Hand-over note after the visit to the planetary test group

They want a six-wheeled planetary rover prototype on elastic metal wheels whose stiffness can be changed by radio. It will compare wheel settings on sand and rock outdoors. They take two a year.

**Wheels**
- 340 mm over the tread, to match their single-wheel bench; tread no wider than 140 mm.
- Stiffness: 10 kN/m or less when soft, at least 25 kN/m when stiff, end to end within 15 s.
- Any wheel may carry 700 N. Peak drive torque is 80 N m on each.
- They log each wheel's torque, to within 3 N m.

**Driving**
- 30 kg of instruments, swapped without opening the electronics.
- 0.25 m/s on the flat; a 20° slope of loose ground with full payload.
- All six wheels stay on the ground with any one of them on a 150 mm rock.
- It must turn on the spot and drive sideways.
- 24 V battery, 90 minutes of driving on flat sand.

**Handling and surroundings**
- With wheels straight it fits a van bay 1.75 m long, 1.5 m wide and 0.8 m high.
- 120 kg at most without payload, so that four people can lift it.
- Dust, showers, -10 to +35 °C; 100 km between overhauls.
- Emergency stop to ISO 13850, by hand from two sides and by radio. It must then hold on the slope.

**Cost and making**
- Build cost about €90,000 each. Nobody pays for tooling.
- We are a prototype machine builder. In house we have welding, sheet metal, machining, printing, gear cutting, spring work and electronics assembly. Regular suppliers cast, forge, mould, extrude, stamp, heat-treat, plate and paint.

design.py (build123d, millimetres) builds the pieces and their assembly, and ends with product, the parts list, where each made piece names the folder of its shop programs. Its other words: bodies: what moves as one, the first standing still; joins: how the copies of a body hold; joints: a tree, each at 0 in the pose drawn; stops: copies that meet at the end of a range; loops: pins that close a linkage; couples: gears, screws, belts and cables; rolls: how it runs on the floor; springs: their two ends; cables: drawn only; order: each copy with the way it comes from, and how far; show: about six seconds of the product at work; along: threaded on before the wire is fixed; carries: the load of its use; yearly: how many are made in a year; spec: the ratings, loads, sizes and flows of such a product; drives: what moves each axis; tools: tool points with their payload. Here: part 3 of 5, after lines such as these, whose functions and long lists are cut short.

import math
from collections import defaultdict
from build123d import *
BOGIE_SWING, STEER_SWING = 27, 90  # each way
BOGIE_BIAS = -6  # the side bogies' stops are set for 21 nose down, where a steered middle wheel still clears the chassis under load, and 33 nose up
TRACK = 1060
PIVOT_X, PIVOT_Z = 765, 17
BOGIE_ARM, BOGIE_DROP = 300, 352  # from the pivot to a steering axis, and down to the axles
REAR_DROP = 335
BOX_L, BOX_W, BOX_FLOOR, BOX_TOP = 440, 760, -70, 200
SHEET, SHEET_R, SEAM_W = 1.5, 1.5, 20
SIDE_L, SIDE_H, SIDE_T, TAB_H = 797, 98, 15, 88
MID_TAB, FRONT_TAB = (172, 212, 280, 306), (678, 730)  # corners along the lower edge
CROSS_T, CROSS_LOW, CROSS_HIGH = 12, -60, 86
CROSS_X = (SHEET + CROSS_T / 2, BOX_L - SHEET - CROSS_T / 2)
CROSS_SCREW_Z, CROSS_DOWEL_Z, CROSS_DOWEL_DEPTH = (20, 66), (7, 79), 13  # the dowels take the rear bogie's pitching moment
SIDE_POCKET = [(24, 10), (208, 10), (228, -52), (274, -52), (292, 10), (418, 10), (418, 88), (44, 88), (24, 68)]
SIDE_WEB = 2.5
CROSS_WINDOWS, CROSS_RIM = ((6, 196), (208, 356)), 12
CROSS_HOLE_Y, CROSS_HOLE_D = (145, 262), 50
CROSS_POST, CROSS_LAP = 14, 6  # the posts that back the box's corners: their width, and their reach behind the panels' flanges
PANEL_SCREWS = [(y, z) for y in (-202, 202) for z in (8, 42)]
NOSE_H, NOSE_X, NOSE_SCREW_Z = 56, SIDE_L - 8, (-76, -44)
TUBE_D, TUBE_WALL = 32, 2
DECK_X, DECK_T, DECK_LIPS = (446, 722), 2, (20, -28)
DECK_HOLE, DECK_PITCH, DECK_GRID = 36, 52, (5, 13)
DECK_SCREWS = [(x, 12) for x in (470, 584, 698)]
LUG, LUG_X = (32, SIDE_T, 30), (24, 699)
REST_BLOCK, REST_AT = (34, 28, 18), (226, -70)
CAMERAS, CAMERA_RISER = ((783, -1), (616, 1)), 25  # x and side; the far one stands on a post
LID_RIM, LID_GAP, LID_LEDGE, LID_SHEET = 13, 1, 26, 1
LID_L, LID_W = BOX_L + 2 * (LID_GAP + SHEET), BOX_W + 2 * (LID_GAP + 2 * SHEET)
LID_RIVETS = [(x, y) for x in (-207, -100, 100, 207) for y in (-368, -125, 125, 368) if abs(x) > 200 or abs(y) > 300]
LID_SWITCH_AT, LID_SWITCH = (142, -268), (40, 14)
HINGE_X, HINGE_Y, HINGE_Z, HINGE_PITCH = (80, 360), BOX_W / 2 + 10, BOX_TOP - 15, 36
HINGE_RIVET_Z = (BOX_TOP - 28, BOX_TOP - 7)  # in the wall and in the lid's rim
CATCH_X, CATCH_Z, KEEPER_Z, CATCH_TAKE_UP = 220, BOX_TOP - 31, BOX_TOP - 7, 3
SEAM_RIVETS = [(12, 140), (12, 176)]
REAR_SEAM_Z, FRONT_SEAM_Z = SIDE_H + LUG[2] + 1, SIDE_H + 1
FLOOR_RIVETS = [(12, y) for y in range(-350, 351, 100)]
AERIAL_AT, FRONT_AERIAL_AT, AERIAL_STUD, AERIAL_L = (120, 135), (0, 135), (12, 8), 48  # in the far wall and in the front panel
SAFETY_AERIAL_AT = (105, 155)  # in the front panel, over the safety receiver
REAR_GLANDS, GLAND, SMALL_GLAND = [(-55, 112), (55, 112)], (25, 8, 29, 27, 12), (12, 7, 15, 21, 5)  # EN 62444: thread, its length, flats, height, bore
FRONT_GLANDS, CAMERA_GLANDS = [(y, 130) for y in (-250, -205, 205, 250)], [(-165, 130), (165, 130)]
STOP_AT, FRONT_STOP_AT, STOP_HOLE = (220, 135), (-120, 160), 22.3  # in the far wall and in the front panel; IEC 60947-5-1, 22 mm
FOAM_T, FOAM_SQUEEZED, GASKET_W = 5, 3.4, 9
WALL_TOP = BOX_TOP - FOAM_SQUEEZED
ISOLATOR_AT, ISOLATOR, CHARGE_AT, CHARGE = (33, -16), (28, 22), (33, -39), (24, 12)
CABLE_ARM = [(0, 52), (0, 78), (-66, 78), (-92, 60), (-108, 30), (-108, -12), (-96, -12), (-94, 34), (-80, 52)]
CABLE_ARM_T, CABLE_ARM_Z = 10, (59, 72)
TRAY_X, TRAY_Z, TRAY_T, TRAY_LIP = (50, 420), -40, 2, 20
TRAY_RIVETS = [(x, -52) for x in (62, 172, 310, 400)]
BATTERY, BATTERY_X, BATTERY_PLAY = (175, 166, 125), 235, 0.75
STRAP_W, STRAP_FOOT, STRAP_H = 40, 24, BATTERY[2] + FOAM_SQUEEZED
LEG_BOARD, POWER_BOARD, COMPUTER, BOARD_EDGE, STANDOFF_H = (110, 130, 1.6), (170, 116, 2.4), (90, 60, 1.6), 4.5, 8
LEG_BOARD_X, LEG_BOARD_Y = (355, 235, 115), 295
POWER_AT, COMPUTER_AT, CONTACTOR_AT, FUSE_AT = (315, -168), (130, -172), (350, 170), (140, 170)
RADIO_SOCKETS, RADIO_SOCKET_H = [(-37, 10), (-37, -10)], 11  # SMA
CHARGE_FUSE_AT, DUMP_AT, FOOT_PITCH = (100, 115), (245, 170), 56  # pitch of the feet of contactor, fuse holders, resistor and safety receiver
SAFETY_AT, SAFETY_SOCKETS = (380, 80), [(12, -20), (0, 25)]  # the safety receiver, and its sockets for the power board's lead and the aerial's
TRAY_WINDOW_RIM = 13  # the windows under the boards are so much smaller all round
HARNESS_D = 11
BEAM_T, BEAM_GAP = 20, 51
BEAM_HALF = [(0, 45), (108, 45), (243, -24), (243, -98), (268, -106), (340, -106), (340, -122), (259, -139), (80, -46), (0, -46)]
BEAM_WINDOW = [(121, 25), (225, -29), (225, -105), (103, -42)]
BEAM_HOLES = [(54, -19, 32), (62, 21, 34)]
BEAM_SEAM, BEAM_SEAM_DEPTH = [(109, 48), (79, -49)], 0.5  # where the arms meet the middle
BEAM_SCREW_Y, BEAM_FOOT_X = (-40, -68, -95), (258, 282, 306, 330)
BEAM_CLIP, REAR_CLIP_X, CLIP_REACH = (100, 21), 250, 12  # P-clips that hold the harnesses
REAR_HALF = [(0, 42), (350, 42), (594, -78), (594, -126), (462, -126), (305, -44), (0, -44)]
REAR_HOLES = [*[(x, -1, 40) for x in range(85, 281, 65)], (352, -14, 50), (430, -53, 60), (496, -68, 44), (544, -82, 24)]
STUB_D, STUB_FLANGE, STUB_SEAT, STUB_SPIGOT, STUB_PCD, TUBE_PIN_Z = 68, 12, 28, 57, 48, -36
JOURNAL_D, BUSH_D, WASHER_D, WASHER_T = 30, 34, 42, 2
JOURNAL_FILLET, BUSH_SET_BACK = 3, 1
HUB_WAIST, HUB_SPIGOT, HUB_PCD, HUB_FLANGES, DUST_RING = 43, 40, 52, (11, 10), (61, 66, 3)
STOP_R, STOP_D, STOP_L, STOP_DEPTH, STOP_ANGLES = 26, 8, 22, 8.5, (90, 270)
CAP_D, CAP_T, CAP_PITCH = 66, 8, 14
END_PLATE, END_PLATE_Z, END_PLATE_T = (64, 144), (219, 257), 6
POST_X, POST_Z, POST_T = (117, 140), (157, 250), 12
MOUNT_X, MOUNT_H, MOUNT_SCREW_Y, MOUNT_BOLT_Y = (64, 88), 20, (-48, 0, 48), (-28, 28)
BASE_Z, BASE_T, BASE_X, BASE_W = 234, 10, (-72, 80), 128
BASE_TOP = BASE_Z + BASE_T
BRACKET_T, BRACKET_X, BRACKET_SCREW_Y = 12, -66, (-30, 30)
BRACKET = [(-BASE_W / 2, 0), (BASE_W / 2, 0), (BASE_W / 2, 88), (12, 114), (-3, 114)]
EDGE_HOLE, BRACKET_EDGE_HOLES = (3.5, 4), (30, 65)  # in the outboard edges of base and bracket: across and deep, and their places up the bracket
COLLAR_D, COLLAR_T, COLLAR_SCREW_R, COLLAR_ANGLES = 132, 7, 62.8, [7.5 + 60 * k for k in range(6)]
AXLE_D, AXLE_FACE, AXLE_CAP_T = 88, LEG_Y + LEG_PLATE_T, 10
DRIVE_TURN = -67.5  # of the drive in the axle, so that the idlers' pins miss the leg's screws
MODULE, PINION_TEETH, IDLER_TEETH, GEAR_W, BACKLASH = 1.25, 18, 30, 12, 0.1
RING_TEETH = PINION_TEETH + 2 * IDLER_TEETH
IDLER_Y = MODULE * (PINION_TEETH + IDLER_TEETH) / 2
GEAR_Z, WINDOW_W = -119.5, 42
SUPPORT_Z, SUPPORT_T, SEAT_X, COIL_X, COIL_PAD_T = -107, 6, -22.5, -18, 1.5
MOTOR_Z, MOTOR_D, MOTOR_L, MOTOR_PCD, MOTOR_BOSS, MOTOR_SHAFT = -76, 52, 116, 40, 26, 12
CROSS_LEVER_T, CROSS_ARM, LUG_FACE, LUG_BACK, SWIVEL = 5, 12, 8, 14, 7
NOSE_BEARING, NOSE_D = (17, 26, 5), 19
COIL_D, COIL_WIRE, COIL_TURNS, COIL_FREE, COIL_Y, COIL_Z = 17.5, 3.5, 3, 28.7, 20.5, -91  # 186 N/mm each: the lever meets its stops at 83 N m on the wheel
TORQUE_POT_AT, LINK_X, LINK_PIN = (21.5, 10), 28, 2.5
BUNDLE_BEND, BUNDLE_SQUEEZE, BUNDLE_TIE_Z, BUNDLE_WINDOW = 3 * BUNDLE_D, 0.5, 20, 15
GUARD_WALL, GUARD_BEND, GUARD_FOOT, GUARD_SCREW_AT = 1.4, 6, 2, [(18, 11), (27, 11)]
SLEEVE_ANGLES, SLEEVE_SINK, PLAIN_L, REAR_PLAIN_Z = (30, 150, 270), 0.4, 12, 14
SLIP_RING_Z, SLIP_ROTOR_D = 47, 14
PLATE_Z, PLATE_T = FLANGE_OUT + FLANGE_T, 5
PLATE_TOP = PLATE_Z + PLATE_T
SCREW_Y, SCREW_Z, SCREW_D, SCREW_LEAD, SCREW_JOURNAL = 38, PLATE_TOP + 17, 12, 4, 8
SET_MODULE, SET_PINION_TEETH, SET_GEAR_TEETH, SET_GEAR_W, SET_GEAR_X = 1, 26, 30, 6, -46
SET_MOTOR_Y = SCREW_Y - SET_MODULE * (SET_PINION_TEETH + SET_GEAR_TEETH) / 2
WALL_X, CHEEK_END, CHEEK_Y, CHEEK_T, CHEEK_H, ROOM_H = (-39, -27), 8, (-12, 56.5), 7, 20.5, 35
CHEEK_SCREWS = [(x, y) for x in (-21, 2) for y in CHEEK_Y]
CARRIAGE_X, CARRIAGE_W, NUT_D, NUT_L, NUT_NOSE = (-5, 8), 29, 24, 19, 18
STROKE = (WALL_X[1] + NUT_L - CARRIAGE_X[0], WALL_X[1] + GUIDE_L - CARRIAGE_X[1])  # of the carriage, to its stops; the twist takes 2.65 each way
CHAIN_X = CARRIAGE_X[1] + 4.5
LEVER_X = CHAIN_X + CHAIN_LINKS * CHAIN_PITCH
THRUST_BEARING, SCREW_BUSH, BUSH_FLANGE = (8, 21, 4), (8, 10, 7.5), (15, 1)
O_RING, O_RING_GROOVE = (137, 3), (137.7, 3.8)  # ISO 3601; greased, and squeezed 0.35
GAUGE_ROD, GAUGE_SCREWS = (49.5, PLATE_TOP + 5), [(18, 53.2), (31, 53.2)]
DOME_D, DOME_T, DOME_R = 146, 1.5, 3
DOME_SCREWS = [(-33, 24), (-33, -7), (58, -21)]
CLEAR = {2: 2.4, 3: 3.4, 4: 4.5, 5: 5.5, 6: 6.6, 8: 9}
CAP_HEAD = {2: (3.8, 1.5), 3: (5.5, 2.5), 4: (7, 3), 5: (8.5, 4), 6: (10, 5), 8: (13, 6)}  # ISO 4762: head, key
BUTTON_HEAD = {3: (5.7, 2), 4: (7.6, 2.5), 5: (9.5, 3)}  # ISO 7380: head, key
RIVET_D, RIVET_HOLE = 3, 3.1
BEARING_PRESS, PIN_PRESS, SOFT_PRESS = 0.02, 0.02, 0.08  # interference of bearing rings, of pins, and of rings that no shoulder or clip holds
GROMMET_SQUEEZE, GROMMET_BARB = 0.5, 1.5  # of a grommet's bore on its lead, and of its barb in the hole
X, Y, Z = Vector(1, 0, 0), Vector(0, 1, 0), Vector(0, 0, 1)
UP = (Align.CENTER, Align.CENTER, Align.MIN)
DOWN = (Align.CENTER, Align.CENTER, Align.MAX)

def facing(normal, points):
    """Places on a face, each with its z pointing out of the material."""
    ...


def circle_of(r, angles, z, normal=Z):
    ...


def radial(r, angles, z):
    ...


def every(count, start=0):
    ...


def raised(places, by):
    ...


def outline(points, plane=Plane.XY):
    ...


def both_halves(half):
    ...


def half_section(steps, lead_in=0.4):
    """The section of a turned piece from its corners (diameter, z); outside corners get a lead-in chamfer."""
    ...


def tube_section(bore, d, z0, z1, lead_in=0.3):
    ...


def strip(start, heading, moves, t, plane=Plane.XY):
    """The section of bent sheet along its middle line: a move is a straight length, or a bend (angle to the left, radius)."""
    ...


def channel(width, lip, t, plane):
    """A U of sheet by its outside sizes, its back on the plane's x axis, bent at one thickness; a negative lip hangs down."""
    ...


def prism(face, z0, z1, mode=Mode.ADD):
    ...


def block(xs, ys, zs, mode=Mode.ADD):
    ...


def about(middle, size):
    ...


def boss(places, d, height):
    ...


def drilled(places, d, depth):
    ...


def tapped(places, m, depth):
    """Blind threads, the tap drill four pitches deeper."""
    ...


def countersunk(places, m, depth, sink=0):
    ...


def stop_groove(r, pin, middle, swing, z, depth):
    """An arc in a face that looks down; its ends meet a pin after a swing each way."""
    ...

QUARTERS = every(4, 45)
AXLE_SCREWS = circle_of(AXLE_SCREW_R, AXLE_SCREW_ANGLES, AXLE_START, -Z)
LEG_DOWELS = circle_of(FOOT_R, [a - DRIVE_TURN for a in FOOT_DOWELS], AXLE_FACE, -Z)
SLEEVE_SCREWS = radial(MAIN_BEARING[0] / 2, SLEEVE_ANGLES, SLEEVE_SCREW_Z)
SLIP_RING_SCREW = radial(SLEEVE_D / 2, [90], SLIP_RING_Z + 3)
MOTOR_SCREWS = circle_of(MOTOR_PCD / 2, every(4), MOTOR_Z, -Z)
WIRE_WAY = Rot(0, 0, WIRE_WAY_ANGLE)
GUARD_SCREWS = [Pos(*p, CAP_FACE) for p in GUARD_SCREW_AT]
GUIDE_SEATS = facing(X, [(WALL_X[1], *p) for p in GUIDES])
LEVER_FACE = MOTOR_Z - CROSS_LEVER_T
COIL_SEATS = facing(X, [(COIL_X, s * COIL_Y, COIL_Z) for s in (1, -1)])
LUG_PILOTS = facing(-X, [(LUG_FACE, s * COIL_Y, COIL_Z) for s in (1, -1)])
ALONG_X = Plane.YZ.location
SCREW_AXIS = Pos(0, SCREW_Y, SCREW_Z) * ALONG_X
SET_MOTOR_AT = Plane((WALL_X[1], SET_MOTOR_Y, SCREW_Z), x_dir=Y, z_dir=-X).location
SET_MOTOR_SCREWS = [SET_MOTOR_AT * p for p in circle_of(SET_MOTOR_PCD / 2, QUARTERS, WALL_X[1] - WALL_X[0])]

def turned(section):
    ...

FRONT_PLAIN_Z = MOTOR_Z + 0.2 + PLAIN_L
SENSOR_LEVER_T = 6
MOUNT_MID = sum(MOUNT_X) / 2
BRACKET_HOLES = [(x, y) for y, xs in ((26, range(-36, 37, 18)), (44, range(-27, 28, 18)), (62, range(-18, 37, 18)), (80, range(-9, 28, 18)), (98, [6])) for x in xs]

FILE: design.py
def make_steering_bracket():
    with BuildPart() as bracket:
        prism(outline(BRACKET), -BRACKET_T / 2, BRACKET_T / 2)
        drilled([Pos(*p, BRACKET_T / 2) for p in BRACKET_HOLES], 9, BRACKET_T)
        foot, up = Vector(BRACKET[0]), (Vector(BRACKET[-1]) - BRACKET[0]).normalized()
        drilled(facing(Z.cross(up), [foot + up * s for s in BRACKET_EDGE_HOLES]), *EDGE_HOLE)
        tapped(facing(-Y, [(x, 0, 0) for x in BRACKET_SCREW_Y]), 6, 11)
        tapped(facing(X, [(BASE_W / 2, y + BOGIE_DROP - BASE_TOP, 0) for y in BEAM_SCREW_Y]), 6, 16)
    return bracket.part


# ======== Bogies


def beam_pivot():
    """The seat of the pivot's hub; the cap hides its screws."""
    drilled([Pos(0, 0, BEAM_T)], HUB_SPIGOT + 0.05, BEAM_T)
    countersunk(circle_of(HUB_PCD / 2, every(6), BEAM_T), 5, BEAM_T, 0.2)


def windows(corner_lists, radius):
    with BuildSketch() as shape:
        for corners in corner_lists:
            Polygon(*reversed(corners), align=None)
        fillet(shape.vertices(), radius)
        mirror(about=Plane.YZ)
    return shape.sketch


BEAM_SCREWS = {s: [(s * (BOGIE_ARM + BRACKET_X), y, 0) for y in BEAM_SCREW_Y] for s in (1, -1)}
BEAM_FOOT = {s: [(s * x, BASE_Z + BASE_T / 2 - BOGIE_DROP, 0) for x in BEAM_FOOT_X] for s in (1, -1)}
BEAM_SEAMS = {s: [Vector(s * x, y, BEAM_T - BEAM_SEAM_DEPTH) for x, y in BEAM_SEAM] for s in (1, -1)}


def make_side_bogie():
    with BuildPart() as beam:
        prism(outline(both_halves(BEAM_HALF)), 0, BEAM_T)
        fillet(beam.edges().filter_by(Axis.Z), 6)
        prism(windows([BEAM_WINDOW], 3.5), 0, BEAM_T, Mode.SUBTRACT)
        for s in (1, -1):
            for x, y, d in BEAM_HOLES:
                drilled([Pos(s * x, y, BEAM_T)], d, BEAM_T)
            drilled(facing(-Z, BEAM_SCREWS[s]), CLEAR[6], BEAM_T)
            drilled(facing(-Z, BEAM_FOOT[s]), CLEAR[5], BEAM_T)
            tapped(facing(-Z, [(s * BEAM_CLIP[0], BEAM_CLIP[1] - CLIP_REACH, 0)]), 4, 9.5)
            top, bottom = BEAM_SEAMS[s]
            across = Plane(top, x_dir=Z.cross(bottom - top), z_dir=bottom - top)
            extrude(outline([(0, 0), (1, 1), (-1, 1)], across), (bottom - top).length, mode=Mode.SUBTRACT)
        beam_pivot()
    return beam.part


MOUNT_BOLT_Z = BASE_Z - MOUNT_H / 2
END_SCREWS = [(MOUNT_X[1] + BEAM_T / 2, z) for z in (228, 246)]
POST_SCREWS = [(sum(POST_X) / 2, z) for z in (228, 242)]


def make_rear_bogie():
    with BuildPart() as beam:
        prism(outline(both_halves(REAR_HALF)), 0, BEAM_T)
        fillet([e for e in beam.edges().filter_by(Axis.Z) if abs(e.center().X) < TRACK / 2], 12)
        for s in (1, -1):
            for x, y, d in REAR_HOLES:
                drilled([Pos(s * x, y, BEAM_T)], d, BEAM_T)
            drilled([Pos(s * TRACK / 2 + y, MOUNT_BOLT_Z - REAR_DROP, BEAM_T) for y in MOUNT_BOLT_Y], CLEAR[8], BEAM_T)
            tapped(facing(Y, [(s * REAR_CLIP_X, REAR_HALF[0][1], BEAM_T / 2 - 4)]), 4, 9.5)
            tapped(facing(X * s, [(s * (TRACK + BASE_W) / 2, z - REAR_DROP, BEAM_T / 2) for _, z in END_SCREWS]), 4, 11)
        beam_pivot()
    return beam.part


def make_harness_clip():
    """Its screw stands at the origin, the harness runs along y."""
    with BuildPart() as clip:
        with BuildSketch(Plane.XZ):
            with Locations((CLIP_REACH, HARNESS_D / 2 + 1)):
                Circle(HARNESS_D / 2 + 1)
            Polygon((-5, 0), (CLIP_REACH - 1, 0), (CLIP_REACH - 1, 1), (-5, 1), align=None)
        extrude(amount=5, both=True)
        drilled(facing(Y, [(CLIP_REACH, 5, HARNESS_D / 2 + 1)]), HARNESS_D, 10)
        drilled([Pos(0, 0, 1)], CLEAR[4], 1)
    return clip.part


def make_rear_mount():
    with BuildPart() as mount:
        block(about(0, MOUNT_X[1] - MOUNT_X[0]), about(0, BASE_W), (-MOUNT_H, 0))
        drilled([Pos(0, y) for y in MOUNT_SCREW_Y], 6, MOUNT_H)
        drilled(facing(X, [(MOUNT_X[1] - MOUNT_MID, y, -MOUNT_H / 2) for y in MOUNT_BOLT_Y]), 8, MOUNT_X[1] - MOUNT_X[0])
    return mount.part


def make_rear_end_plate():
    with BuildPart() as plate:
        block(END_PLATE, END_PLATE_Z, about(0, END_PLATE_T))
        fillet(plate.edges().filter_by(Axis.Z), 2)
        drilled([Pos(*p, END_PLATE_T / 2) for p in END_SCREWS + POST_SCREWS], CLEAR[4], END_PLATE_T)
    return plate.part


def make_rear_post():
    """Takes a trestle or a lashing when the wheels are off the ground."""
    with BuildPart() as post:
        block(POST_X, POST_Z, about(0, POST_T))
        fillet(post.edges().filter_by(Axis.Z), 2)
        drilled([Pos(*p, POST_T / 2) for p in POST_SCREWS], 4, POST_T)
        drilled([Pos(sum(POST_X) / 2, 207, POST_T / 2)], 8.5, POST_T)
    return post.part


HUB_Z = (STUB_FLANGE + WASHER_T + 0.1, BEAM_GAP + BEAM_T)
STUB_END = HUB_Z[1] + WASHER_T + 0.1
STUB_SCREWS = circle_of(STUB_PCD / 2, QUARTERS, 0, -Z)
TUBE_PIN = radial(TUBE_D / 2, [90], TUBE_PIN_Z)


def pivot_stub_section():
    """The journal's root radius keeps it to 195 MPa under the rear wheels' rated pull, and to 270 at their peak."""
    spigot, journal = STUB_SEAT - 0.15, JOURNAL_D - 0.02
    section = half_section([(0, -STUB_SPIGOT), (spigot, -STUB_SPIGOT), (spigot, 0), (STUB_D, 0), (STUB_D, STUB_FLANGE), (journal, STUB_FLANGE), (journal, STUB_END), (0, STUB_END)], 0.8)
    return section.fillet_2d(JOURNAL_FILLET, section.vertices().sort_by_distance((journal / 2, 0, STUB_FLANGE))[:1])


def make_pivot_stub():
    with BuildPart() as stub:
        revolve(pivot_stub_section(), Axis.Z)
        drilled(STUB_SCREWS, 6, STUB_FLANGE)
        drilled(circle_of(STOP_R, STOP_ANGLES, STUB_FLANGE), STOP_D - PIN_PRESS, STUB_FLANGE)
        drilled(TUBE_PIN, 6 - PIN_PRESS, TUBE_D)
        tapped([Pos(x, 0, STUB_END) for x in about(0, CAP_PITCH)], 6, 13)
    return stub.part


def pivot_hub_section():
    (low, high), inner, outer = HUB_Z, HUB_Z[0] + HUB_FLANGES[0], BEAM_GAP - HUB_FLANGES[1]
    return half_section([(BUSH_D, low), (STUB_D, low), (STUB_D, inner), (HUB_WAIST, inner), (HUB_WAIST, outer), (HUB_PCD + 11, outer), (HUB_PCD + 11, BEAM_GAP),
                         (HUB_SPIGOT, BEAM_GAP), (HUB_SPIGOT, high), (BUSH_D, high)])


def make_pivot_hub():
    """Reaches from the beam to the frame, with a bush in each end: 15 MPa at their edges under the rear wheels' rated pull, 30 at their peak."""
    with BuildPart() as hub:
        revolve(pivot_hub_section(), Axis.Z)
        drilled(circle_of(HUB_PCD / 2, every(6), BEAM_GAP), 5, HUB_FLANGES[1])
        for angle in STOP_ANGLES:
            stop_groove(STOP_R, STOP_D, angle, BOGIE_SWING, HUB_Z[0], STOP_DEPTH)
    return hub.part


def make_dust_ring():
    """Drawn free."""
    return turned(tube_section(*DUST_RING[:2], 0, DUST_RING[2], 0))


def make_thrust_washer():
    return turned(tube_section(JOURNAL_D + 0.3, WASHER_D, 0, WASHER_T, 0))


def make_shoulder_washer():
    """Lies round the journal's root radius, between the stop pins."""
    return turned(tube_section(JOURNAL_D + 2 * JOURNAL_FILLET + 0.2, 2 * STOP_R - STOP_D - 0.6, 0, WASHER_T, 0))


def pivot_cap_section():
    return tube_section(0, CAP_D, 0, CAP_T, 0.8)


def make_pivot_cap():
    with BuildPart() as cap:
        revolve(pivot_cap_section(), Axis.Z)
        drilled([Pos(x, 0, CAP_T) for x in about(0, CAP_PITCH)], CLEAR[6], CAP_T)
    return cap.part


# ======== Frame

SIDE_SCREWS = [(x, z) for x in CROSS_X for z in CROSS_SCREW_Z]
NOSE_SCREWS = [(NOSE_X, z) for z in NOSE_SCREW_Z]
TUBE_PIN_Y, TUBE_PIN_HOLE = BOX_W / 2 + SIDE_T + TUBE_PIN_Z, 6.1


def stub_seat(x, y, z, t, turn=0):
    drilled([Pos(x, y, z)], STUB_SEAT, t)
    drilled([Pos(x, y) * Rot(0, 0, turn) * p for p in circle_of(STUB_PCD / 2, QUARTERS, z)], CLEAR[6], t)

def side_plate(side):
    """Lies flat, about its middle plane; the near plate's outer face is on top."""
    face = SIDE_T / 2
    edge = [(0, 0), *zip(MID_TAB, (0, -TAB_H, -TAB_H, 0)), *zip(FRONT_TAB, (0, -TAB_H)), (SIDE_L, -TAB_H), (SIDE_L, SIDE_H), (0, SIDE_H)]
    with BuildPart() as plate:
        prism(outline(edge), -face, face)
        fillet([e for e in plate.edges().filter_by(Axis.Z) if 1 < e.center().X < FRONT_TAB[1] - 1], 5.5)
        fillet([e for e in plate.edges().filter_by(Axis.Z) if abs(e.center().X - FRONT_TAB[1]) < 1], 25)
        stub_seat(PIVOT_X, PIVOT_Z, face, SIDE_T, -BOGIE_BIAS)
        with BuildSketch(Plane.XY.offset(-face)) as pocket:  # behind the box's wall
            Polygon(*SIDE_POCKET, align=None)
            fillet(pocket.vertices(), 8)
        extrude(amount=SIDE_T - SIDE_WEB, mode=Mode.SUBTRACT)
        drilled(facing(-Z, [(CROSS_X[0], z, -face) for z in CROSS_DOWEL_Z]), 6 + PIN_PRESS, 11)
        countersunk([Pos(*p, face) for p in SIDE_SCREWS + NOSE_SCREWS], 5, SIDE_T)
        drilled([Pos(*REST_AT, face)], 8, SIDE_T)
        tapped(facing(-Z, [(*p, -face) for p in DECK_SCREWS]), 4, 8.6)
        tapped(facing(Y, [(x, SIDE_H, 0) for x in [*LUG_X, *[x for x, s in CAMERAS if s == side]]]), 6, 13)
        if side > 0:
            mirror(about=Plane.XY, mode=Mode.REPLACE)
    return plate.part


def make_near_side_plate():
    return side_plate(-1)


def make_far_side_plate():
    return side_plate(1)


def cross_member(seam):
    """Stands inside an end of the box, between the side plates. Wall and panel are both bedded on its end posts, from the floor up to the panel's flanges."""
    half, face, floor = BOX_W / 2 - SHEET, CROSS_T / 2, BOX_FLOOR + SHEET
    with BuildPart() as member:
        block((-half, half), (CROSS_LOW, CROSS_HIGH), (-face, face))
        for s in (1, -1):
            block((s * (half - CROSS_POST), s * half), (floor, seam + CROSS_LAP), (-face, face))
        fillet(member.edges().filter_by(Axis.Z).filter_by_position(Axis.Y, CROSS_LOW, CROSS_HIGH), 5.5)
        fillet([e for e in member.edges().filter_by(Axis.Z).group_by(Axis.Y)[0] if abs(e.center().X) > half - 1], SHEET_R + 0.3)
        drilled([Pos(*p, face) for p in PANEL_SCREWS], 4, CROSS_T)
        for s in (1, -1):
            tapped(facing(X * s, [(s * half, z, 0) for z in CROSS_SCREW_Z]), 5, 15)
    return member.part


def make_front_cross_member():
    low, high = CROSS_LOW + CROSS_RIM, CROSS_HIGH - CROSS_RIM
    with BuildPart() as member:
        add(cross_member(FRONT_SEAM_Z))
        prism(windows([[(a, high), (b, high), (b, low), (a, low)] for a, b in CROSS_WINDOWS], 20), *about(0, CROSS_T), Mode.SUBTRACT)
    return member.part


def make_rear_cross_member():
    """Carries the rear bogie."""
    face = CROSS_T / 2
    with BuildPart() as member:
        add(cross_member(REAR_SEAM_Z))
        drilled([Pos(s * y, (CROSS_LOW + CROSS_HIGH) / 2, face) for y in CROSS_HOLE_Y for s in (1, -1)], CROSS_HOLE_D, CROSS_T)
        stub_seat(0, 0, face, CROSS_T)
        for s in (1, -1):
            drilled(facing(X * s, [(s * (BOX_W / 2 - SHEET), z, 0) for z in CROSS_DOWEL_Z]), 6 - PIN_PRESS, CROSS_DOWEL_DEPTH + 2)
        drilled([Pos(0, z, face) for z in CABLE_ARM_Z], CLEAR[4], CROSS_T)
    return member.part


def make_nose_member():
    half, face = BOX_W / 2, CROSS_T / 2
    with BuildPart() as member:
        with BuildSketch(Plane.XY.offset(-face)):
            with Locations((0, NOSE_H / 2 - TAB_H)):
                Rectangle(BOX_W, NOSE_H)
                with GridLocations(178, 0, 4, 1):
                    SlotOverall(164, NOSE_H - 22, mode=Mode.SUBTRACT)
        extrude(amount=CROSS_T)
        for s in (1, -1):
            tapped(facing(X * s, [(s * half, z, 0) for z in NOSE_SCREW_Z]), 5, 16)
    return member.part


def make_cross_tube():
    """Bonded and pinned to both stubs: it carries the side bogies' roll moments from one to the other."""
    with BuildPart() as tube:
        revolve(tube_section(TUBE_D - 2 * TUBE_WALL, TUBE_D, -BOX_W / 2, BOX_W / 2, 0), Axis.Z)
        for s in (1, -1):
            drilled(radial(TUBE_D / 2, [90], s * TUBE_PIN_Y), TUBE_PIN_HOLE, TUBE_D)
    return tube.part


def pan(length, width, t, side_lip, end_lip):
    """Sheet with a lip on each edge and open corners. It lies from z = 0 to t; lips are measured outside, the negative ones hang down."""
    inset = 2 * t + 0.5
    for span, run, lip, plane in ((width, length, side_lip, Plane.YZ), (length, width, end_lip, Plane.XZ)):
        extrude(Pos(0, 0, t if lip < 0 else 0) * channel(span, lip, t, plane), run / 2 - inset, both=True)


DECK_L, DECK_MID = DECK_X[1] - DECK_X[0], sum(DECK_X) / 2
TRAY_L, TRAY_MID, TRAY_W = TRAY_X[1] - TRAY_X[0], sum(TRAY_X) / 2, BOX_W - 2 * SHEET


def make_payload_deck():
    with BuildPart() as deck:
        pan(DECK_L, BOX_W, DECK_T, *DECK_LIPS)
        with GridLocations(DECK_PITCH, DECK_PITCH, *DECK_GRID):
            Hole(DECK_HOLE / 2, 2 * DECK_T)
        drilled(facing(Y, [(x - DECK_MID, BOX_W / 2, z) for x, z in DECK_SCREWS]), CLEAR[4], BOX_W)
    return deck.part


def make_payload_lug():
    with BuildPart() as lug:
        Box(*LUG, align=UP)
        fillet(lug.edges().filter_by(Axis.Z), 2)
        drilled([Pos(0, 0, LUG[2])], CLEAR[6], LUG[2])
        drilled([Pos(0, 0, LUG[2])], 11, 7)
    return lug.part


def make_trestle_block():
    with BuildPart() as rest:
        Box(*REST_BLOCK, align=UP)
        fillet(rest.edges().filter_by(Axis.Z), 2)
        drilled([Pos(0, 0, REST_BLOCK[2])], CLEAR[8], REST_BLOCK[2])
        drilled([Pos(0, 0, REST_BLOCK[2])], 15, 10)
    return rest.part


def make_cable_arm():
    """Reaches over the rear bogie, and guards its pivot and the cables' slack from behind."""
    with BuildPart() as arm:
        prism(outline(CABLE_ARM), -CABLE_ARM_T / 2, CABLE_ARM_T / 2)
        fillet([e for e in arm.edges().filter_by(Axis.Z) if e.center().X < -1 and e.center().Y > 0], 10)
        drilled([Pos(-62, 65, CABLE_ARM_T / 2)], 6.6, CABLE_ARM_T)
        tapped(facing(X, [(0, z, 0) for z in CABLE_ARM_Z]), 4, 12.5)
    return arm.part


def make_camera():
    """A bullet camera on a foot with a stud, a locking knob and an aerial."""
    barrel = Pos(-8, 0, 19) * Rot(0, 84, 0)
    with BuildPart() as camera:
        boss([Pos(0, 0, -10)], 6, 10)
        boss([Pos()], 14, 14)
        boss([barrel], 20, 36)
        boss([barrel], 16, 68)
        boss([Pos(-8, 0, 15) * Rot(0, 90, 0)], 2.5, 104)
        boss([Pos(38, 0, 24)], 4, 18)
        with Locations((38, 0, 44)):
            Sphere(5.5)
    return camera.part


# ======== Box

FLOOR_SEAMS = facing(-Z, [(x, y, BOX_FLOOR) for a, y in FLOOR_RIVETS for x in (a, BOX_L - a)])
AERIALS = facing(Y, [(AERIAL_AT[0], BOX_W / 2, AERIAL_AT[1])]) + facing(X, [(BOX_L, *FRONT_AERIAL_AT), (BOX_L, *SAFETY_AERIAL_AT)])


def make_box_tub():
    wall = BOX_W / 2
    seam = [(x, z) for a, z in SEAM_RIVETS for x in (a, BOX_L - a)]
    with BuildPart() as tub:
        extrude(Pos(BOX_L / 2, 0, BOX_FLOOR) * channel(BOX_W, WALL_TOP - BOX_FLOOR, SHEET, Plane.YZ), BOX_L / 2 - SHEET - SHEET_R, both=True)
        drilled(facing(Y, [(x, wall, z) for x, z in SIDE_SCREWS]), CLEAR[5], BOX_W)
        for z in CROSS_DOWEL_Z:
            block((0, CROSS_X[0] + 4), about(0, BOX_W), about(z, 8), Mode.SUBTRACT)
        drilled(facing(Y, [(x, wall, z) for x, z in seam + TRAY_RIVETS]), RIVET_HOLE, BOX_W)
        drilled(facing(Y, [(x, wall, HINGE_RIVET_Z[0]) for h in HINGE_X for x in about(h, HINGE_PITCH)]), RIVET_HOLE, SHEET)
        drilled(facing(-Y, [(CATCH_X, -wall, CATCH_Z)]), CLEAR[4], SHEET)
        drilled(facing(Y, [(STOP_AT[0], wall, STOP_AT[1])]), STOP_HOLE, SHEET)
        drilled(AERIALS[:1], AERIAL_STUD[0] + 0.3, SHEET)
        drilled(FLOOR_SEAMS, RIVET_HOLE, SHEET)
        for (x, z), (w, h) in ((ISOLATOR_AT, ISOLATOR), (CHARGE_AT, CHARGE)):
            block(about(x, w), (-wall, SHEET - wall), about(z, h), Mode.SUBTRACT)
    return tub.part


def end_panel(glands, seam):
    """Its outer face lies on z = 0; its flanges wrap the tub under the floor and above the side plates."""
    sill = [WALL_TOP - BOX_FLOOR - SHEET_R, (-90, SHEET_R + SHEET / 2), SEAM_W - SHEET_R - SHEET]
    with BuildPart() as panel:
        extrude(strip((WALL_TOP, SHEET / 2), 180, sill, SHEET, Plane.YZ), BOX_W / 2 - SHEET_R - 0.5, both=True)
        drilled(facing(Y, [(y, BOX_FLOOR, a) for a, y in FLOOR_RIVETS]), RIVET_HOLE, SHEET)
        extrude(channel(BOX_W + 2 * SHEET, SEAM_W, SHEET, Plane.XZ.offset(-seam)), WALL_TOP - seam, dir=Y)
        drilled(facing(X, [(BOX_W, z, a) for a, z in SEAM_RIVETS]), RIVET_HOLE, 2 * BOX_W)
        drilled([Pos(*p, SHEET) for p in PANEL_SCREWS], CLEAR[4], SHEET)
        drilled([Pos(*p, SHEET) for p in glands], GLAND[0] + 0.3, SHEET)
    return panel.part


def make_rear_panel():
    with BuildPart() as panel:
        add(end_panel(REAR_GLANDS, REAR_SEAM_Z))
        stub_seat(0, 0, SHEET, SHEET)
        drilled([Pos(0, z, SHEET) for z in CABLE_ARM_Z], CLEAR[4], SHEET)
    return panel.part


def make_front_panel():
    with BuildPart() as panel:
        add(end_panel(FRONT_GLANDS, FRONT_SEAM_Z))
        drilled([Pos(*p, SHEET) for p in CAMERA_GLANDS], SMALL_GLAND[0] + 0.3, SHEET)
        drilled([Pos(-FRONT_STOP_AT[0], FRONT_STOP_AT[1], SHEET)], STOP_HOLE, SHEET)
        drilled([Pos(-y, z, SHEET) for y, z in (FRONT_AERIAL_AT, SAFETY_AERIAL_AT)], AERIAL_STUD[0] + 0.3, SHEET)
    return panel.part


def make_lid_frame():
    with BuildPart() as lid:
        pan(LID_L, LID_W, SHEET, -LID_RIM, -LID_RIM)
        with BuildSketch():
            RectangleRounded(LID_L - 2 * LID_LEDGE, LID_W - 2 * LID_LEDGE, 10)
        extrude(amount=SHEET, mode=Mode.SUBTRACT)
        drilled([Pos(*p, SHEET) for p in LID_RIVETS], RIVET_HOLE, SHEET)
        drilled(facing(Y, [(x - BOX_L / 2, LID_W / 2, HINGE_RIVET_Z[1] - BOX_TOP) for h in HINGE_X for x in about(h, HINGE_PITCH)]), RIVET_HOLE, SHEET)
        drilled(facing(-Y, [(CATCH_X - BOX_L / 2, -LID_W / 2, KEEPER_Z - BOX_TOP)]), 3, SHEET)
    return lid.part


def make_lid_sheet():
    with BuildPart() as sheet:
        with BuildSketch():
            RectangleRounded(LID_L - 14, LID_W - 14, 3)
            with Locations(LID_SWITCH_AT):
                Rectangle(*LID_SWITCH, mode=Mode.SUBTRACT)
        extrude(amount=LID_SHEET)
        drilled([Pos(*p, LID_SHEET) for p in LID_RIVETS], RIVET_HOLE, LID_SHEET)
    return sheet.part


def make_lid_gasket():
    """Foam tape, drawn free; it hangs under z = 0."""
    with BuildPart() as gasket:
        with BuildSketch():
            Rectangle(BOX_L, BOX_W + 2)
            Rectangle(BOX_L - 2 * GASKET_W, BOX_W + 2 - 2 * GASKET_W, mode=Mode.SUBTRACT)
        extrude(amount=-FOAM_T)
    return gasket.part


def hinge_leaf(back, rivet_z, knuckles):
    """A leaf of a torque hinge, its pin along x; back: where it seats."""
    reach = rivet_z - HINGE_Z
    way = math.copysign(1, reach)
    with BuildPart() as leaf:
        block(about(0, 50), (back, back + 2.5), (way * 4.4, reach + way * 4))
        for xs in knuckles:
            block(xs, (back, 0), (0, way * 5))
            boss(facing(X, [(xs[0], 0, 0)]), 8, xs[1] - xs[0])
        drilled(facing(Y, [(x, back + 2.5, reach) for x in about(0, HINGE_PITCH)]), RIVET_HOLE, 2.5)
    return leaf.part


def make_hinge_fixed_leaf():
    with BuildPart() as leaf:
        add(hinge_leaf(BOX_W / 2 - HINGE_Y, HINGE_RIVET_Z[0], [(-14, -6.2), (6.2, 14)]))
        boss(facing(X, [(-7, 0, 0)]), 4, 14)
        block(about(0, 10), (BOX_W / 2 - HINGE_Y, HINGE_Y - LID_W / 2 - 2.5), (-12, -8.2))  # stops the other leaf at half a turn
    return leaf.part


def make_hinge_moving_leaf():
    with BuildPart() as leaf:
        add(hinge_leaf(LID_W / 2 - HINGE_Y, HINGE_RIVET_Z[1], [(-6, 6)]))
        drilled(facing(X, [(7, 0, 0)]), 4.1, 14)
    return leaf.part


def make_catch_base():
    return turned(half_section([(0, -7), (4, -7), (4, 0), (13, 0), (13, 5), (5, 5), (5, 6.8), (10, 6.8), (10, 9), (0, 9)]))


def make_catch_hook():
    """The straight edge under its nose draws the lid onto its gasket, and ends at dead centre."""
    edge = KEEPER_Z - CATCH_Z + 1.6
    nose = math.sqrt((edge + CATCH_TAKE_UP) ** 2 - edge**2) + 1
    with BuildPart() as hook:
        with BuildSketch(Plane.XY.offset(5.1)) as blade:
            Polygon((-4.5, 0), (4.5, 0), (4.5, edge - 7), (0, edge - 4), (0, edge), (nose, edge), (nose, edge + 2.5), (0, edge + 4), (-4.5, edge + 3), align=None)
            fillet(blade.vertices().group_by(Axis.X)[-1], 1)
            Circle(6)
            Circle(2.55, mode=Mode.SUBTRACT)
            with Locations((0.2, edge - 1.9)):
                Circle(1.9, mode=Mode.SUBTRACT)
        extrude(amount=1.6)
        block((-4.5, -2.9), (edge - 11, edge + 2), (5.1, 13))  # finger tab
    return hook.part


def make_catch_keeper():
    return turned(half_section([(0, -SHEET), (3.04, -SHEET), (3.04, 3.5), (5, 3.5), (5, 5), (0, 5)], 0))


def snap_in(size, panel, depth, rocker):
    """A switch or socket for a rectangular cut-out: bezel on z = 0, barbs behind the panel."""
    w, h = size
    with BuildPart() as unit:
        Box(w + 4, h + 4, 2, align=UP)
        Box(w - 0.2, h - 0.2, depth, align=DOWN)
        extrude(outline([(-w / 2 - 0.5, -panel), (-w / 2 + 0.1, -panel - 5), (w / 2 - 0.1, -panel - 5), (w / 2 + 0.5, -panel)], Plane.XZ), h / 4, both=True)
        if rocker:
            extrude(outline([(2 - w / 2, 2), (w / 2 - 2, 2), (w / 2 - 2, 6.5), (0, 4), (2 - w / 2, 4)], Plane.XZ), h / 2 - 1.5, both=True)
        else:
            block(about(0, w - 6), about(0, h - 4), (-6, 2), Mode.SUBTRACT)
    return unit.part


def make_main_switch():
    return snap_in(ISOLATOR, SHEET, 34, True)


def make_charge_socket():
    return snap_in(CHARGE, SHEET, 18, False)


def make_lid_switch():
    return snap_in(LID_SWITCH, LID_SHEET, 20, True)


def make_stop_button():
    return turned(half_section([(0, -47), (20, -47), (20, -13), (22, -13), (22, 0), (29.5, 0), (29.5, 11), (20, 11), (20, 20), (40, 20), (40, 33), (28, 39), (0, 39)]))


def make_grommet(hole, t, rim, lead):
    """Drawn free; the lead stretches its bore."""
    bore = lead - GROMMET_SQUEEZE
    return turned(half_section([(bore, -t - 2), (hole, -t - 2), (hole + GROMMET_BARB, -t), (hole, -t), (hole, 0), (rim, 0), (rim, 2), (bore, 2)]))


def make_aerial():
    """A stub in a plastic sheath, on a foot with a stud for the wall."""
    m, length = AERIAL_STUD
    return turned(half_section([(0, -length), (m, -length), (m, 0), (22, 0), (22, 6), (14, 10), (11, AERIAL_L - 2), (8, AERIAL_L), (0, AERIAL_L)], 0))


def make_gland(m, thread, flats, height, bore):
    # Body, seal and dome nut as one, tightened
    with BuildPart() as gland:
        revolve(half_section([(0, -thread), (m, -thread), (m, 0.75 * height), (flats - 1, 0.75 * height), (0.85 * flats, 0.9 * height), (0.65 * flats, height), (0, height)], 0), Axis.Z)
        for low, high in ((0, 0.24), (0.36, 0.75)):
            with BuildSketch(Plane.XY.offset(low * height)):
                RegularPolygon(flats / 2, 6, major_radius=False)
            extrude(amount=(high - low) * height)
        Hole(bore / 2, 2 * height)
    return gland.part


# ======== Electrics


def corner_holes(size, at=(0, 0)):
    return [(x, y) for x in about(at[0], size[0] - 2 * BOARD_EDGE) for y in about(at[1], size[1] - 2 * BOARD_EDGE)]


LEG_BOARDS = [Pos(x, s * LEG_BOARD_Y) * Rot(0, 0, 90 + 90 * s) for s in (-1, 1) for x in LEG_BOARD_X[::-s]]
BOARDS = [*[(LEG_BOARD, tuple(at.position)) for at in LEG_BOARDS], (POWER_BOARD, POWER_AT), (COMPUTER, COMPUTER_AT)]
STANDOFFS = {p: size[2] for size, at in BOARDS for p in corner_holes(size, at)}  # place: the board's thickness
STRAP_SCREWS = [(BATTERY_X, s * (BATTERY[1] / 2 + 16)) for s in (1, -1)]
FOOT_SCREWS = [(x, at[1]) for at in (CONTACTOR_AT, FUSE_AT, CHARGE_FUSE_AT, DUMP_AT, SAFETY_AT) for x in about(at[0], FOOT_PITCH)]
CHOCK_RIVETS = [(14, y) for y in (-25, 25)]
CHOCKS = [Pos(BATTERY_X + s * (BATTERY[0] / 2 + BATTERY_PLAY), 0, TRAY_Z) * Rot(0, 0, 90 - 90 * s) for s in (1, -1)]


def make_equipment_tray():
    chock = [tuple((c * Pos(*p)).position)[:2] for c in CHOCKS for p in CHOCK_RIVETS]
    with BuildPart() as tray:
        pan(TRAY_L, TRAY_W, TRAY_T, -TRAY_LIP, -TRAY_LIP)
        with BuildSketch():
            for size, at in BOARDS:
                with Locations((at[0] - TRAY_MID, at[1])):
                    RectangleRounded(size[0] - 2 * TRAY_WINDOW_RIM, size[1] - 2 * TRAY_WINDOW_RIM, 8)
        extrude(amount=TRAY_T, mode=Mode.SUBTRACT)
        for points, d in ((STANDOFFS, 4.2), (STRAP_SCREWS + FOOT_SCREWS, 5.4), (chock, RIVET_HOLE)):
            drilled([Pos(x - TRAY_MID, y, TRAY_T) for x, y in points], d, TRAY_T)
        drilled(facing(Y, [(x - TRAY_MID, BOX_W / 2, z - TRAY_Z + TRAY_T) for x, z in TRAY_RIVETS]), RIVET_HOLE, BOX_W)
    return tray.part


def make_battery_strap():
    bend, foot, side, span = 1.5 * SHEET, STRAP_FOOT - 2 * SHEET, STRAP_H - 3 * SHEET, BATTERY[1] + 2 * BATTERY_PLAY
    moves = [foot, (90, bend), side, (-90, bend), span - 2 * SHEET, (-90, bend), side, (90, bend), foot]
    with BuildPart() as strap:
        extrude(strip((-span / 2 - STRAP_FOOT, SHEET / 2), 0, moves, SHEET, Plane.YZ), STRAP_W / 2, both=True)
        drilled([Pos(0, y, SHEET) for _, y in STRAP_SCREWS], CLEAR[4], SHEET)
    return strap.part


def make_battery_pad():
    with BuildPart() as pad:
        Box(STRAP_W, 150, FOAM_T, align=DOWN)
    return pad.part


def make_battery_chock():
    with BuildPart() as chock:
        extrude(strip((22, SHEET / 2), 180, [19, (-90, 1.5 * SHEET), 19], SHEET, Plane.XZ), 35, both=True)
        drilled([Pos(*p, SHEET) for p in CHOCK_RIVETS], RIVET_HOLE, SHEET)
    return chock.part


BATTERY_POLES = [(-65, 55), (65, -55)]  # plus, minus


def make_battery():
    with BuildPart() as battery:
        Box(*BATTERY, align=UP)
        chamfer(battery.edges(), 3)
        boss([Pos(*p, BATTERY[2]) for p in BATTERY_POLES], 14, 8)
    return battery.part


def bare_board(size):
    with BuildPart() as board:
        Box(*size, align=UP)
        drilled([Pos(*p, size[2]) for p in corner_holes(size)], 3.2, size[2])
    return board.part


def make_leg_board():
    return bare_board(LEG_BOARD)


def make_power_board():
    return bare_board(POWER_BOARD)


def make_computer():
    with BuildPart() as computer:
        add(bare_board(COMPUTER))
        block((-28, 4), about(0, 32), (COMPUTER[2], 12))  # heat sink
        block((20, COMPUTER[0] / 2), about(0, 36), (COMPUTER[2], 16))  # sockets
        boss([Pos(*p) for p in RADIO_SOCKETS], 6.3, RADIO_SOCKET_H)
    return computer.part


def footed_unit(size, studs=((-12, 0), (12, 0))):
    """A housing with two screw feet and two studs on top."""
    with BuildPart() as unit:
        Box(FOOT_PITCH + 12, 16, 3, align=UP)
        Box(*size, align=UP)
        boss([Pos(*p, size[2]) for p in studs], 6, 8)
        drilled([Pos(x, 0, 3) for x in about(0, FOOT_PITCH)], CLEAR[4], 3)
    return unit.part


CONTACTOR, FUSE_HOLDER, DUMP_RESISTOR, SAFETY_RECEIVER = (44, 40, 48), (44, 22, 18), (46, 28, 15), (44, 70, 30)


def make_contactor():
    return footed_unit(CONTACTOR)


def make_dump_resistor():
    return footed_unit(DUMP_RESISTOR)


def make_safety_receiver():
    return footed_unit(SAFETY_RECEIVER, SAFETY_SOCKETS)


def make_fuse_holder():
    return footed_unit(FUSE_HOLDER)


# ======== Standard parts


def socket_screw(head, key, m, length):
    """head: corners (diameter, z) from the shank's top to the head's top."""
    top = head[-1][1]
    with BuildPart() as screw:
        revolve(half_section([(0, -length), (m, -length), *head, (0, top)], 0), Axis.Z)
        with BuildSketch(Plane.XY.offset(top)):
            RegularPolygon(key / 2, 6, major_radius=False)
        extrude(amount=-0.4 * m, mode=Mode.SUBTRACT)
    return screw.part


def make_cap_screw(m, length):
    d, key = CAP_HEAD[m]
    return socket_screw([(m, 0), (d, 0), (d, m)], key, m, length)


def make_button_screw(m, length):
    d, key = BUTTON_HEAD[m]
    return socket_screw([(m, 0), (d, 0), (d, 0.1 * m), (0.75 * d, 0.4 * m), (0.45 * d, 0.55 * m)], key, m, length)


def make_sunk_screw(m, length):
    return socket_screw([(m, -0.62 * m), (2.24 * m, 0)], BUTTON_HEAD[m][1], m, length)


def make_set_screw(m, length):
    return socket_screw([(m, 0)], m / 2, m, length)


def make_tapping_screw():
    return socket_screw([(2.9, 0), (5.5, 0), (5.5, 1.4), (3.6, 2.4)], 2, 2.9, 9.5)


def make_dowel(d, length):
    return turned(tube_section(0, d, 0, length, 0))


def make_rivet(grip):
    return turned(half_section([(0, -grip - 1.5), (3, -grip - 1.5), (5.25, -grip), (RIVET_D, -grip), (RIVET_D, 0), (5.25, 0), (3, 1.5), (0, 1.5)], 0))


def make_nut(m, flats, height):
    with BuildPart() as nut:
        with BuildSketch():
            RegularPolygon(flats / 2, 6, major_radius=False)
            Circle(m / 2, mode=Mode.SUBTRACT)
        extrude(amount=height)
    return nut.part


def make_lock_nut(m, flats, height):
    with BuildPart() as nut:
        add(make_nut(m, flats, height))
        revolve(half_section([(m, height), (flats - 0.8, height), (0.8 * flats, height + 0.3 * m), (m, height + 0.3 * m)], 0), Axis.Z)
    return nut.part


def make_ring_nut(m, d, height, slots=6):
    with BuildPart() as nut:
        revolve(tube_section(m, d, 0, height), Axis.Z)
        with PolarLocations(d / 2, slots):
            Box(d / 12, d / 10, 2 * height, mode=Mode.SUBTRACT)
    return nut.part


def make_standoff(m, flats, height):
    with BuildPart() as post:
        with BuildSketch():
            RegularPolygon(flats / 2, 6, major_radius=False)
        extrude(amount=height)
        boss([Pos(0, 0, -1.5 * m)], m, 1.5 * m)
        drilled([Pos(0, 0, height)], m, 2 * m)
    return post.part


def make_board_standoff():
    return turned(tube_section(3, 4.2, 0, STANDOFF_H, 0))


def make_clinch_nut():
    return turned(half_section([(4, -0.9), (5.4, -0.9), (5.4, 0), (7.9, 0), (7.9, 2), (4, 2)], 0))


def make_inner_ring(size):
    bore, d, width = size
    return turned(tube_section(bore, bore + 0.34 * (d - bore), 0, width))


def make_outer_ring(size):
    # As one with its balls and shields
    bore, d, width = size
    inside, lip = bore + 0.34 * (d - bore) + 0.2, d - 0.34 * (d - bore)
    return turned(half_section([(inside, 0.5), (lip, 0.5), (lip, 0), (d, 0), (d, width), (lip, width), (lip, width - 0.5), (inside, width - 0.5)], 0.3))


def make_hub_circlip():
    with BuildPart() as clip:
        with BuildSketch():
            Circle(103.4 / 2)
            with Locations((0, -1.5)):
                Circle(45, mode=Mode.SUBTRACT)
            Rectangle(12, 60, align=(Align.CENTER, Align.MAX), mode=Mode.SUBTRACT)
        extrude(amount=3)
        drilled(circle_of(48.5, (259, 281), 3), 2.5, 3)
    return clip.part


def make_bush(bore, d, length):
    """ISO 3547, as pressed in."""
    return turned(tube_section(bore + 0.04, d + BEARING_PRESS, 0, length, 0))


# ======== Putting it together

PLACES, BODIES = defaultdict(list), defaultdict(list, frame=[])
JOINS, JOINTS, STOPS, LOOPS, COUPLES, SPRINGS, DRIVES, TYRES, ORDER = ([] for _ in range(9))
HERE = [Pos()]


def listed(v):
    return [round(c, 6) for c in v]


class Bench:
    """A group that is built aside. It places pieces in its own frame and notes each step of the work."""

    def __init__(self, name, frame, body):
        self.name, self.frame, self.body, self.steps = name, frame, body, []

    def point(self, *p):
        return listed((self.frame * Pos(*p)).position)

    def way(self, v):
        return listed((self.frame * Pos(v)).position - self.frame.position)

    def place(self, piece, places=HERE, body=None):
        copies = [f"{piece}-{len(PLACES[piece]) + k + 1}" for k in range(len(places))]
        PLACES[piece] += [self.frame * p for p in places]
        BODIES[body or self.body] += copies
        return copies

    def step(self, copies, way=None, travel=40, **how):
        self.steps.append({"put": copies, **({"from": self.way(way), "travel": travel} if way else {}), **how})

    def put(self, piece, at=Pos(), way=None, travel=40, body=None, **joins):
        """One copy; press="Hub-1" and the like join it to what is there."""
        (copy,) = self.place(piece, [at], body)
        self.step([copy], way, travel)
        JOINS.extend([copy, other, kind] for kind, other in joins.items())
        return copy

    def fit(self, piece, places, travel=25, body=None, **joins):
        """Screws, pins and the like, each along its own axis; those that are parallel go in one step."""
        copies, steps = self.place(piece, places, body), defaultdict(list)
        for copy, p in zip(copies, places):
            steps[tuple(listed(p.z_axis.direction))].append(copy)
            JOINS.extend([copy, other, kind] for kind, other in joins.items())
        for way, together in steps.items():
            self.step(together, Vector(way), travel)
        return copies

    def unit(self, fixed, moving, at, way, travel, bodies, turn=0):
        """The two parts of a bought unit."""
        pair = self.place(fixed, [at], bodies[0]) + self.place(moving, [at * Rot(0, 0, turn)], bodies[1])
        self.step(pair, way, travel)
        return pair

    def bearing(self, name, at, way, travel, bodies, seat):
        """Presses a bearing into its seat, and gives the inner ring."""
        outer, inner = self.unit(f"{name} outer ring", f"{name} inner ring", at, way, travel, bodies)
        JOINS.append([outer, seat, "press"])
        return inner

    def aside(self, name, frame=Pos(), body=None):
        return Bench(f"{self.name} {name}", self.frame * frame, body or self.body)

    def take(self, group, way=None, travel=40):
        ORDER.append({"group": group.name, "steps": group.steps})
        self.step([f"@{group.name}"], way, travel)

    def joint(self, name, on, moves, at, axis, span=None, kind="hinge", **more):
        JOINTS.append({"name": name, "type": kind, "on": on, "moves": moves, "at": self.point(*at), "axis": self.way(axis), **({"range": list(span)} if span else {}), **more})

    def loop(self, bodies, at):
        LOOPS.append({"between": bodies, "at": self.point(*at), "axis": self.way(Z)})


def couple(follows, drive, ratio, between, **more):
    COUPLES.append({"follows": follows, "drive": drive, "ratio": ratio, "between": between, **more})


def build_axle(wheel, corner):
    """The fixed axle with its swivelling motor, torque sensor and idlers."""
    leg, motor, link, sensor, pinion = (f"{corner} {n}" for n in ("leg", "motor swivel", "sensor link", "torque sensor", "pinion"))
    phase, link_z = DRIVE_TURN * RING_TEETH, LEVER_FACE - 1.15
    axle = wheel.aside("axle", Rot(0, 0, DRIVE_TURN), leg)

    support = axle.aside("support")
    plate = support.put("Gear support")
    support.bearing("Nose bearing", Pos(0, 0, SUPPORT_Z + SUPPORT_T - NOSE_BEARING[2]), Z, 35, (leg, motor), plate)
    support.unit("Torque sensor", "Torque sensor shaft", Pos(*TORQUE_POT_AT, SUPPORT_Z), -Z, 30, (leg, sensor))
    under = link_z - 0.15 - SENSOR_LEVER_T
    arm = support.aside("lever", Pos(*TORQUE_POT_AT, under), sensor)
    arm.put("Dowel 2.5x8", Pos(LINK_X - TORQUE_POT_AT[0], 0), Z, 10, press=arm.put("Sensor lever"))
    arm.fit("Set screw M2x3", radial(4.5, [180], SENSOR_LEVER_T / 2))
    support.take(arm, Z, 10)

    cartridge = axle.aside("cartridge")
    sleeve = cartridge.put("Motor sleeve")
    cartridge.put("Plain bearing", Pos(0, 0, FRONT_PLAIN_Z) * Rot(180, 0, 0), -Z, 20, snap=sleeve)
    cartridge.put("Plain bearing", Pos(0, 0, REAR_PLAIN_Z), Z, 50, snap=sleeve)
    drive = cartridge.unit("Drive motor", "Drive motor shaft", Pos(0, 0, MOTOR_Z) * Rot(180, 0, 0), -Z, 130, (motor, pinion), -phase / PINION_TEETH)
    lever = cartridge.put("Cross lever", way=-Z, travel=60, body=motor)
    cartridge.fit("Sunk screw M4x12", raised(MOTOR_SCREWS, CROSS_LEVER_T), 50, motor)
    cartridge.fit("Button screw M5x6", LUG_PILOTS, 12, motor)
    cartridge.put("Dowel 2.5x8", Pos(LINK_X, 0, MOTOR_Z - 8), -Z, 10, motor, press=lever)
    cartridge.put("Sensor link", Pos(LINK_X, TORQUE_POT_AT[1] / 2, link_z), -Z, 10, link)
    for seat, side in zip(COIL_SEATS, (1, -1)):
        ends = [cartridge.point(x, side * COIL_Y, COIL_Z) for x in (COIL_X, LUG_FACE)]
        SPRINGS.append({"copy": cartridge.put("Reaction spring", seat, -X, 30), "from": [leg, ends[0]], "to": [motor, ends[1]]})
    cartridge.step(cartridge.place("Spring pad", COIL_SEATS), -X, 15)
    cartridge.take(support, -Z, 50)
    sun = cartridge.put("Drive pinion", Pos(0, 0, GEAR_Z) * Rot(0, 0, phase / PINION_TEETH), -Z, 20, pinion)
    cartridge.unit("Slip ring", "Slip ring rotor", Pos(0, 0, SLIP_RING_Z), Z, 20, (leg, f"{corner} hub half"), -DRIVE_TURN)
    cartridge.fit("Button screw M3x6", SLIP_RING_SCREW)

    axle.put("Axle")
    axle.take(cartridge, -Z, 200)
    axle.fit("Sunk screw M4x10", raised(SLEEVE_SCREWS, -SLEEVE_SINK))
    axle.fit("Set screw M5x10", [p * Rot(180, 0, 0) for p in raised(COIL_SEATS, -10)])
    axle.joint(motor, leg, motor, (0, 0, MOTOR_Z + PLAIN_L / 2), Z, (-SWIVEL, SWIVEL))
    axle.joint(link, motor, link, (LINK_X, 0, link_z + 0.5), Z)
    axle.joint(sensor, leg, sensor, (*TORQUE_POT_AT, SUPPORT_Z), Z)
    axle.joint(pinion, motor, pinion, (0, 0, MOTOR_Z), Z)
    axle.loop([link, sensor], (LINK_X, TORQUE_POT_AT[1], link_z + 0.5))
    STOPS.extend({"joint": motor, "at": end, "between": [lever, plate]} for end in (-SWIVEL, SWIVEL))
    idlers = []
    for k, y in enumerate((IDLER_Y, -IDLER_Y), 1):
        idler = axle.aside(f"idler {k}", Pos(0, y, GEAR_Z) * Rot(0, 0, (180 - phase) / IDLER_TEETH), f"{corner} idler {k}")
        gear = idler.put("Idler gear")
        idler.put("Idler bush", way=Z, travel=20, press=gear)
        axle.put("Idler pin", Pos(0, y, GEAR_Z - 0.5), -Z, 30)
        axle.take(idler, -Z, 30)
        axle.joint(idler.body, leg, idler.body, (0, y, GEAR_Z + GEAR_W / 2), Z)
        idlers.append((idler.body, gear))
    couple(pinion, idlers[0][0], -IDLER_TEETH / PINION_TEETH, [sun, idlers[0][1]])
    end = axle.aside("cap")
    cap = end.put("Axle cap")
    end.fit("Grommet", facing(-Z, [(0, 0, AXLE_FACE)]), snap=cap)
    end.put("Lead guard", WIRE_WAY, Z, 20)
    end.fit("Button screw M3x6", [WIRE_WAY * p for p in raised(GUARD_SCREWS, GUARD_FOOT)])
    axle.take(end, -Z, 25)
    axle.fit("Cap screw M4x12", raised(AXLE_SCREWS, AXLE_CAP_T - 4.5))
    axle.fit("Dowel 5x16", raised(LEG_DOWELS, -8), press=cap)
    tie = axle.place("Bundle tie", [WIRE_WAY * Pos(0, 0, BUNDLE_TIE_Z)])  # the bundles' slack is drawn out at the axle's open end first
    axle.step(tie, in_place="tied")
    JOINS.append([*tie, sleeve, "tie"])
    DRIVES.append({"joint": f"{corner} wheel", "by": drive, "rated": 39, "peak": 80, "speed": 104, "brake": True})
    return axle, idlers

def build_stiffness_drive(wheel, corner, lever, flange):
    """Gear motor, spur pair, ball screw and chain on one hub half, pulling at the lever of the other."""
    half, rotor, screw, carriage, chain = (f"{corner} {n}" for n in ("hub half", "stiffness pinion", "ball screw", "carriage", "chain"))
    spindle = SCREW_AXIS * Rot(0, 0, 180 / SET_GEAR_TEETH)
    frame = wheel.aside("screw frame", body=half)
    wall = frame.put("Screw frame")
    drive = frame.unit("Stiffness motor", "Stiffness motor shaft", SET_MOTOR_AT, X, 60, (half, rotor))
    frame.fit("Sunk screw M3x16", SET_MOTOR_SCREWS)
    pinion = frame.put("Stiffness pinion", SET_MOTOR_AT * Pos(0, 0, WALL_X[1] - SET_GEAR_X - SET_GEAR_W), -X, 15, rotor, glue=drive[1])  # slips on; the flat drives it, retaining compound keeps it
    frame.put("Screw bush", spindle * Pos(0, 0, WALL_X[1] - SCREW_BUSH[2]), X, 50, press=wall)
    frame.unit("Thrust bearing cage", "Thrust bearing washer", spindle, -X, 15, (half, screw))
    ball_screw = frame.unit("Ball screw", "Ball nut", spindle, X, 60, (screw, carriage))
    gear = frame.put("Screw gear", spindle * Pos(0, 0, SET_GEAR_X), -X, 15, screw)
    frame.put("Lock nut M8", spindle * Pos(0, 0, SET_GEAR_X) * Rot(180, 0, 0), -X, 15, screw)
    slider = frame.put("Carriage", way=X, travel=30, body=carriage)
    guide, _ = frame.fit("Guide screw", GUIDE_SEATS, 50)

    plate = wheel.aside("plate", body=half)
    plate.put("Mechanism plate", glue=flange)  # flange sealant, as under the flange
    plate.put("Cover seal", Pos(0, 0, PLATE_Z + O_RING_GROOVE[1] - O_RING[1] / 2), -Z, 15)
    wheel.take(plate, Z, 50)
    wheel.fit("Sunk screw M3x16", circle_of(COLLAR_SCREW_R, COLLAR_ANGLES, PLATE_TOP), body=half)
    wheel.take(frame, Z, 50)
    wheel.fit("Cap screw M4x25", [Pos(*p, PLATE_TOP + CHEEK_H) for p in CHEEK_SCREWS], 35, half)
    (links,) = wheel.place("Roller chain", [Pos(CHAIN_X, SCREW_Y, SCREW_Z)], chain)
    wheel.step([links], in_place="opened")
    wheel.step(wheel.place("Travel sensor", body=half) + wheel.place("Travel sensor rod", [Pos(0, *GAUGE_ROD) * ALONG_X], carriage), path=[wheel.way(v) for v in (X * 4.5, Z * 10, Y * 8, Z * 30)])
    wheel.fit("Cap screw M2x12", [Pos(*p, PLATE_TOP + 8) for p in GAUGE_SCREWS], body=half)
    wheel.put("Cover standoff", Pos(*DOME_SCREWS[2], PLATE_TOP), Z, 40, half)
    wheel.put("Mechanism cover", Pos(0, 0, PLATE_TOP + ROOM_H) * Rot(180, 0, 0), Z, 50, half)
    wheel.fit("Button screw M3x6", [Pos(*p, PLATE_TOP + ROOM_H + DOME_T) for p in DOME_SCREWS], body=half)

    wheel.joint(carriage, half, carriage, (CARRIAGE_X[0], SCREW_Y, SCREW_Z), X, STROKE, "slide")
    STOPS.extend({"joint": carriage, "at": end, "between": pair} for end, pair in zip(STROKE, ([ball_screw[1], wall], [slider, guide])))
    wheel.joint(chain, carriage, chain, (CHAIN_X, SCREW_Y, SCREW_Z), Z)
    wheel.joint(screw, half, screw, (WALL_X[1] - 4, SCREW_Y, SCREW_Z), X)
    wheel.joint(rotor, half, rotor, (WALL_X[1], SET_MOTOR_Y, SCREW_Z), X)
    couple(carriage, f"{corner} stiffness", math.radians(SCREW_Y), [links, lever])
    couple(chain, f"{corner} stiffness", LEVER_X / (CHAIN_X - LEVER_X), [links, lever])
    couple(screw, carriage, -360 / SCREW_LEAD, ball_screw, unit=True)
    couple(rotor, screw, -SET_GEAR_TEETH / SET_PINION_TEETH, [pinion, gear])
    DRIVES.append({"joint": f"{corner} stiffness", "by": drive, "rated": 300, "peak": 320, "speed": 1, "brake": True})
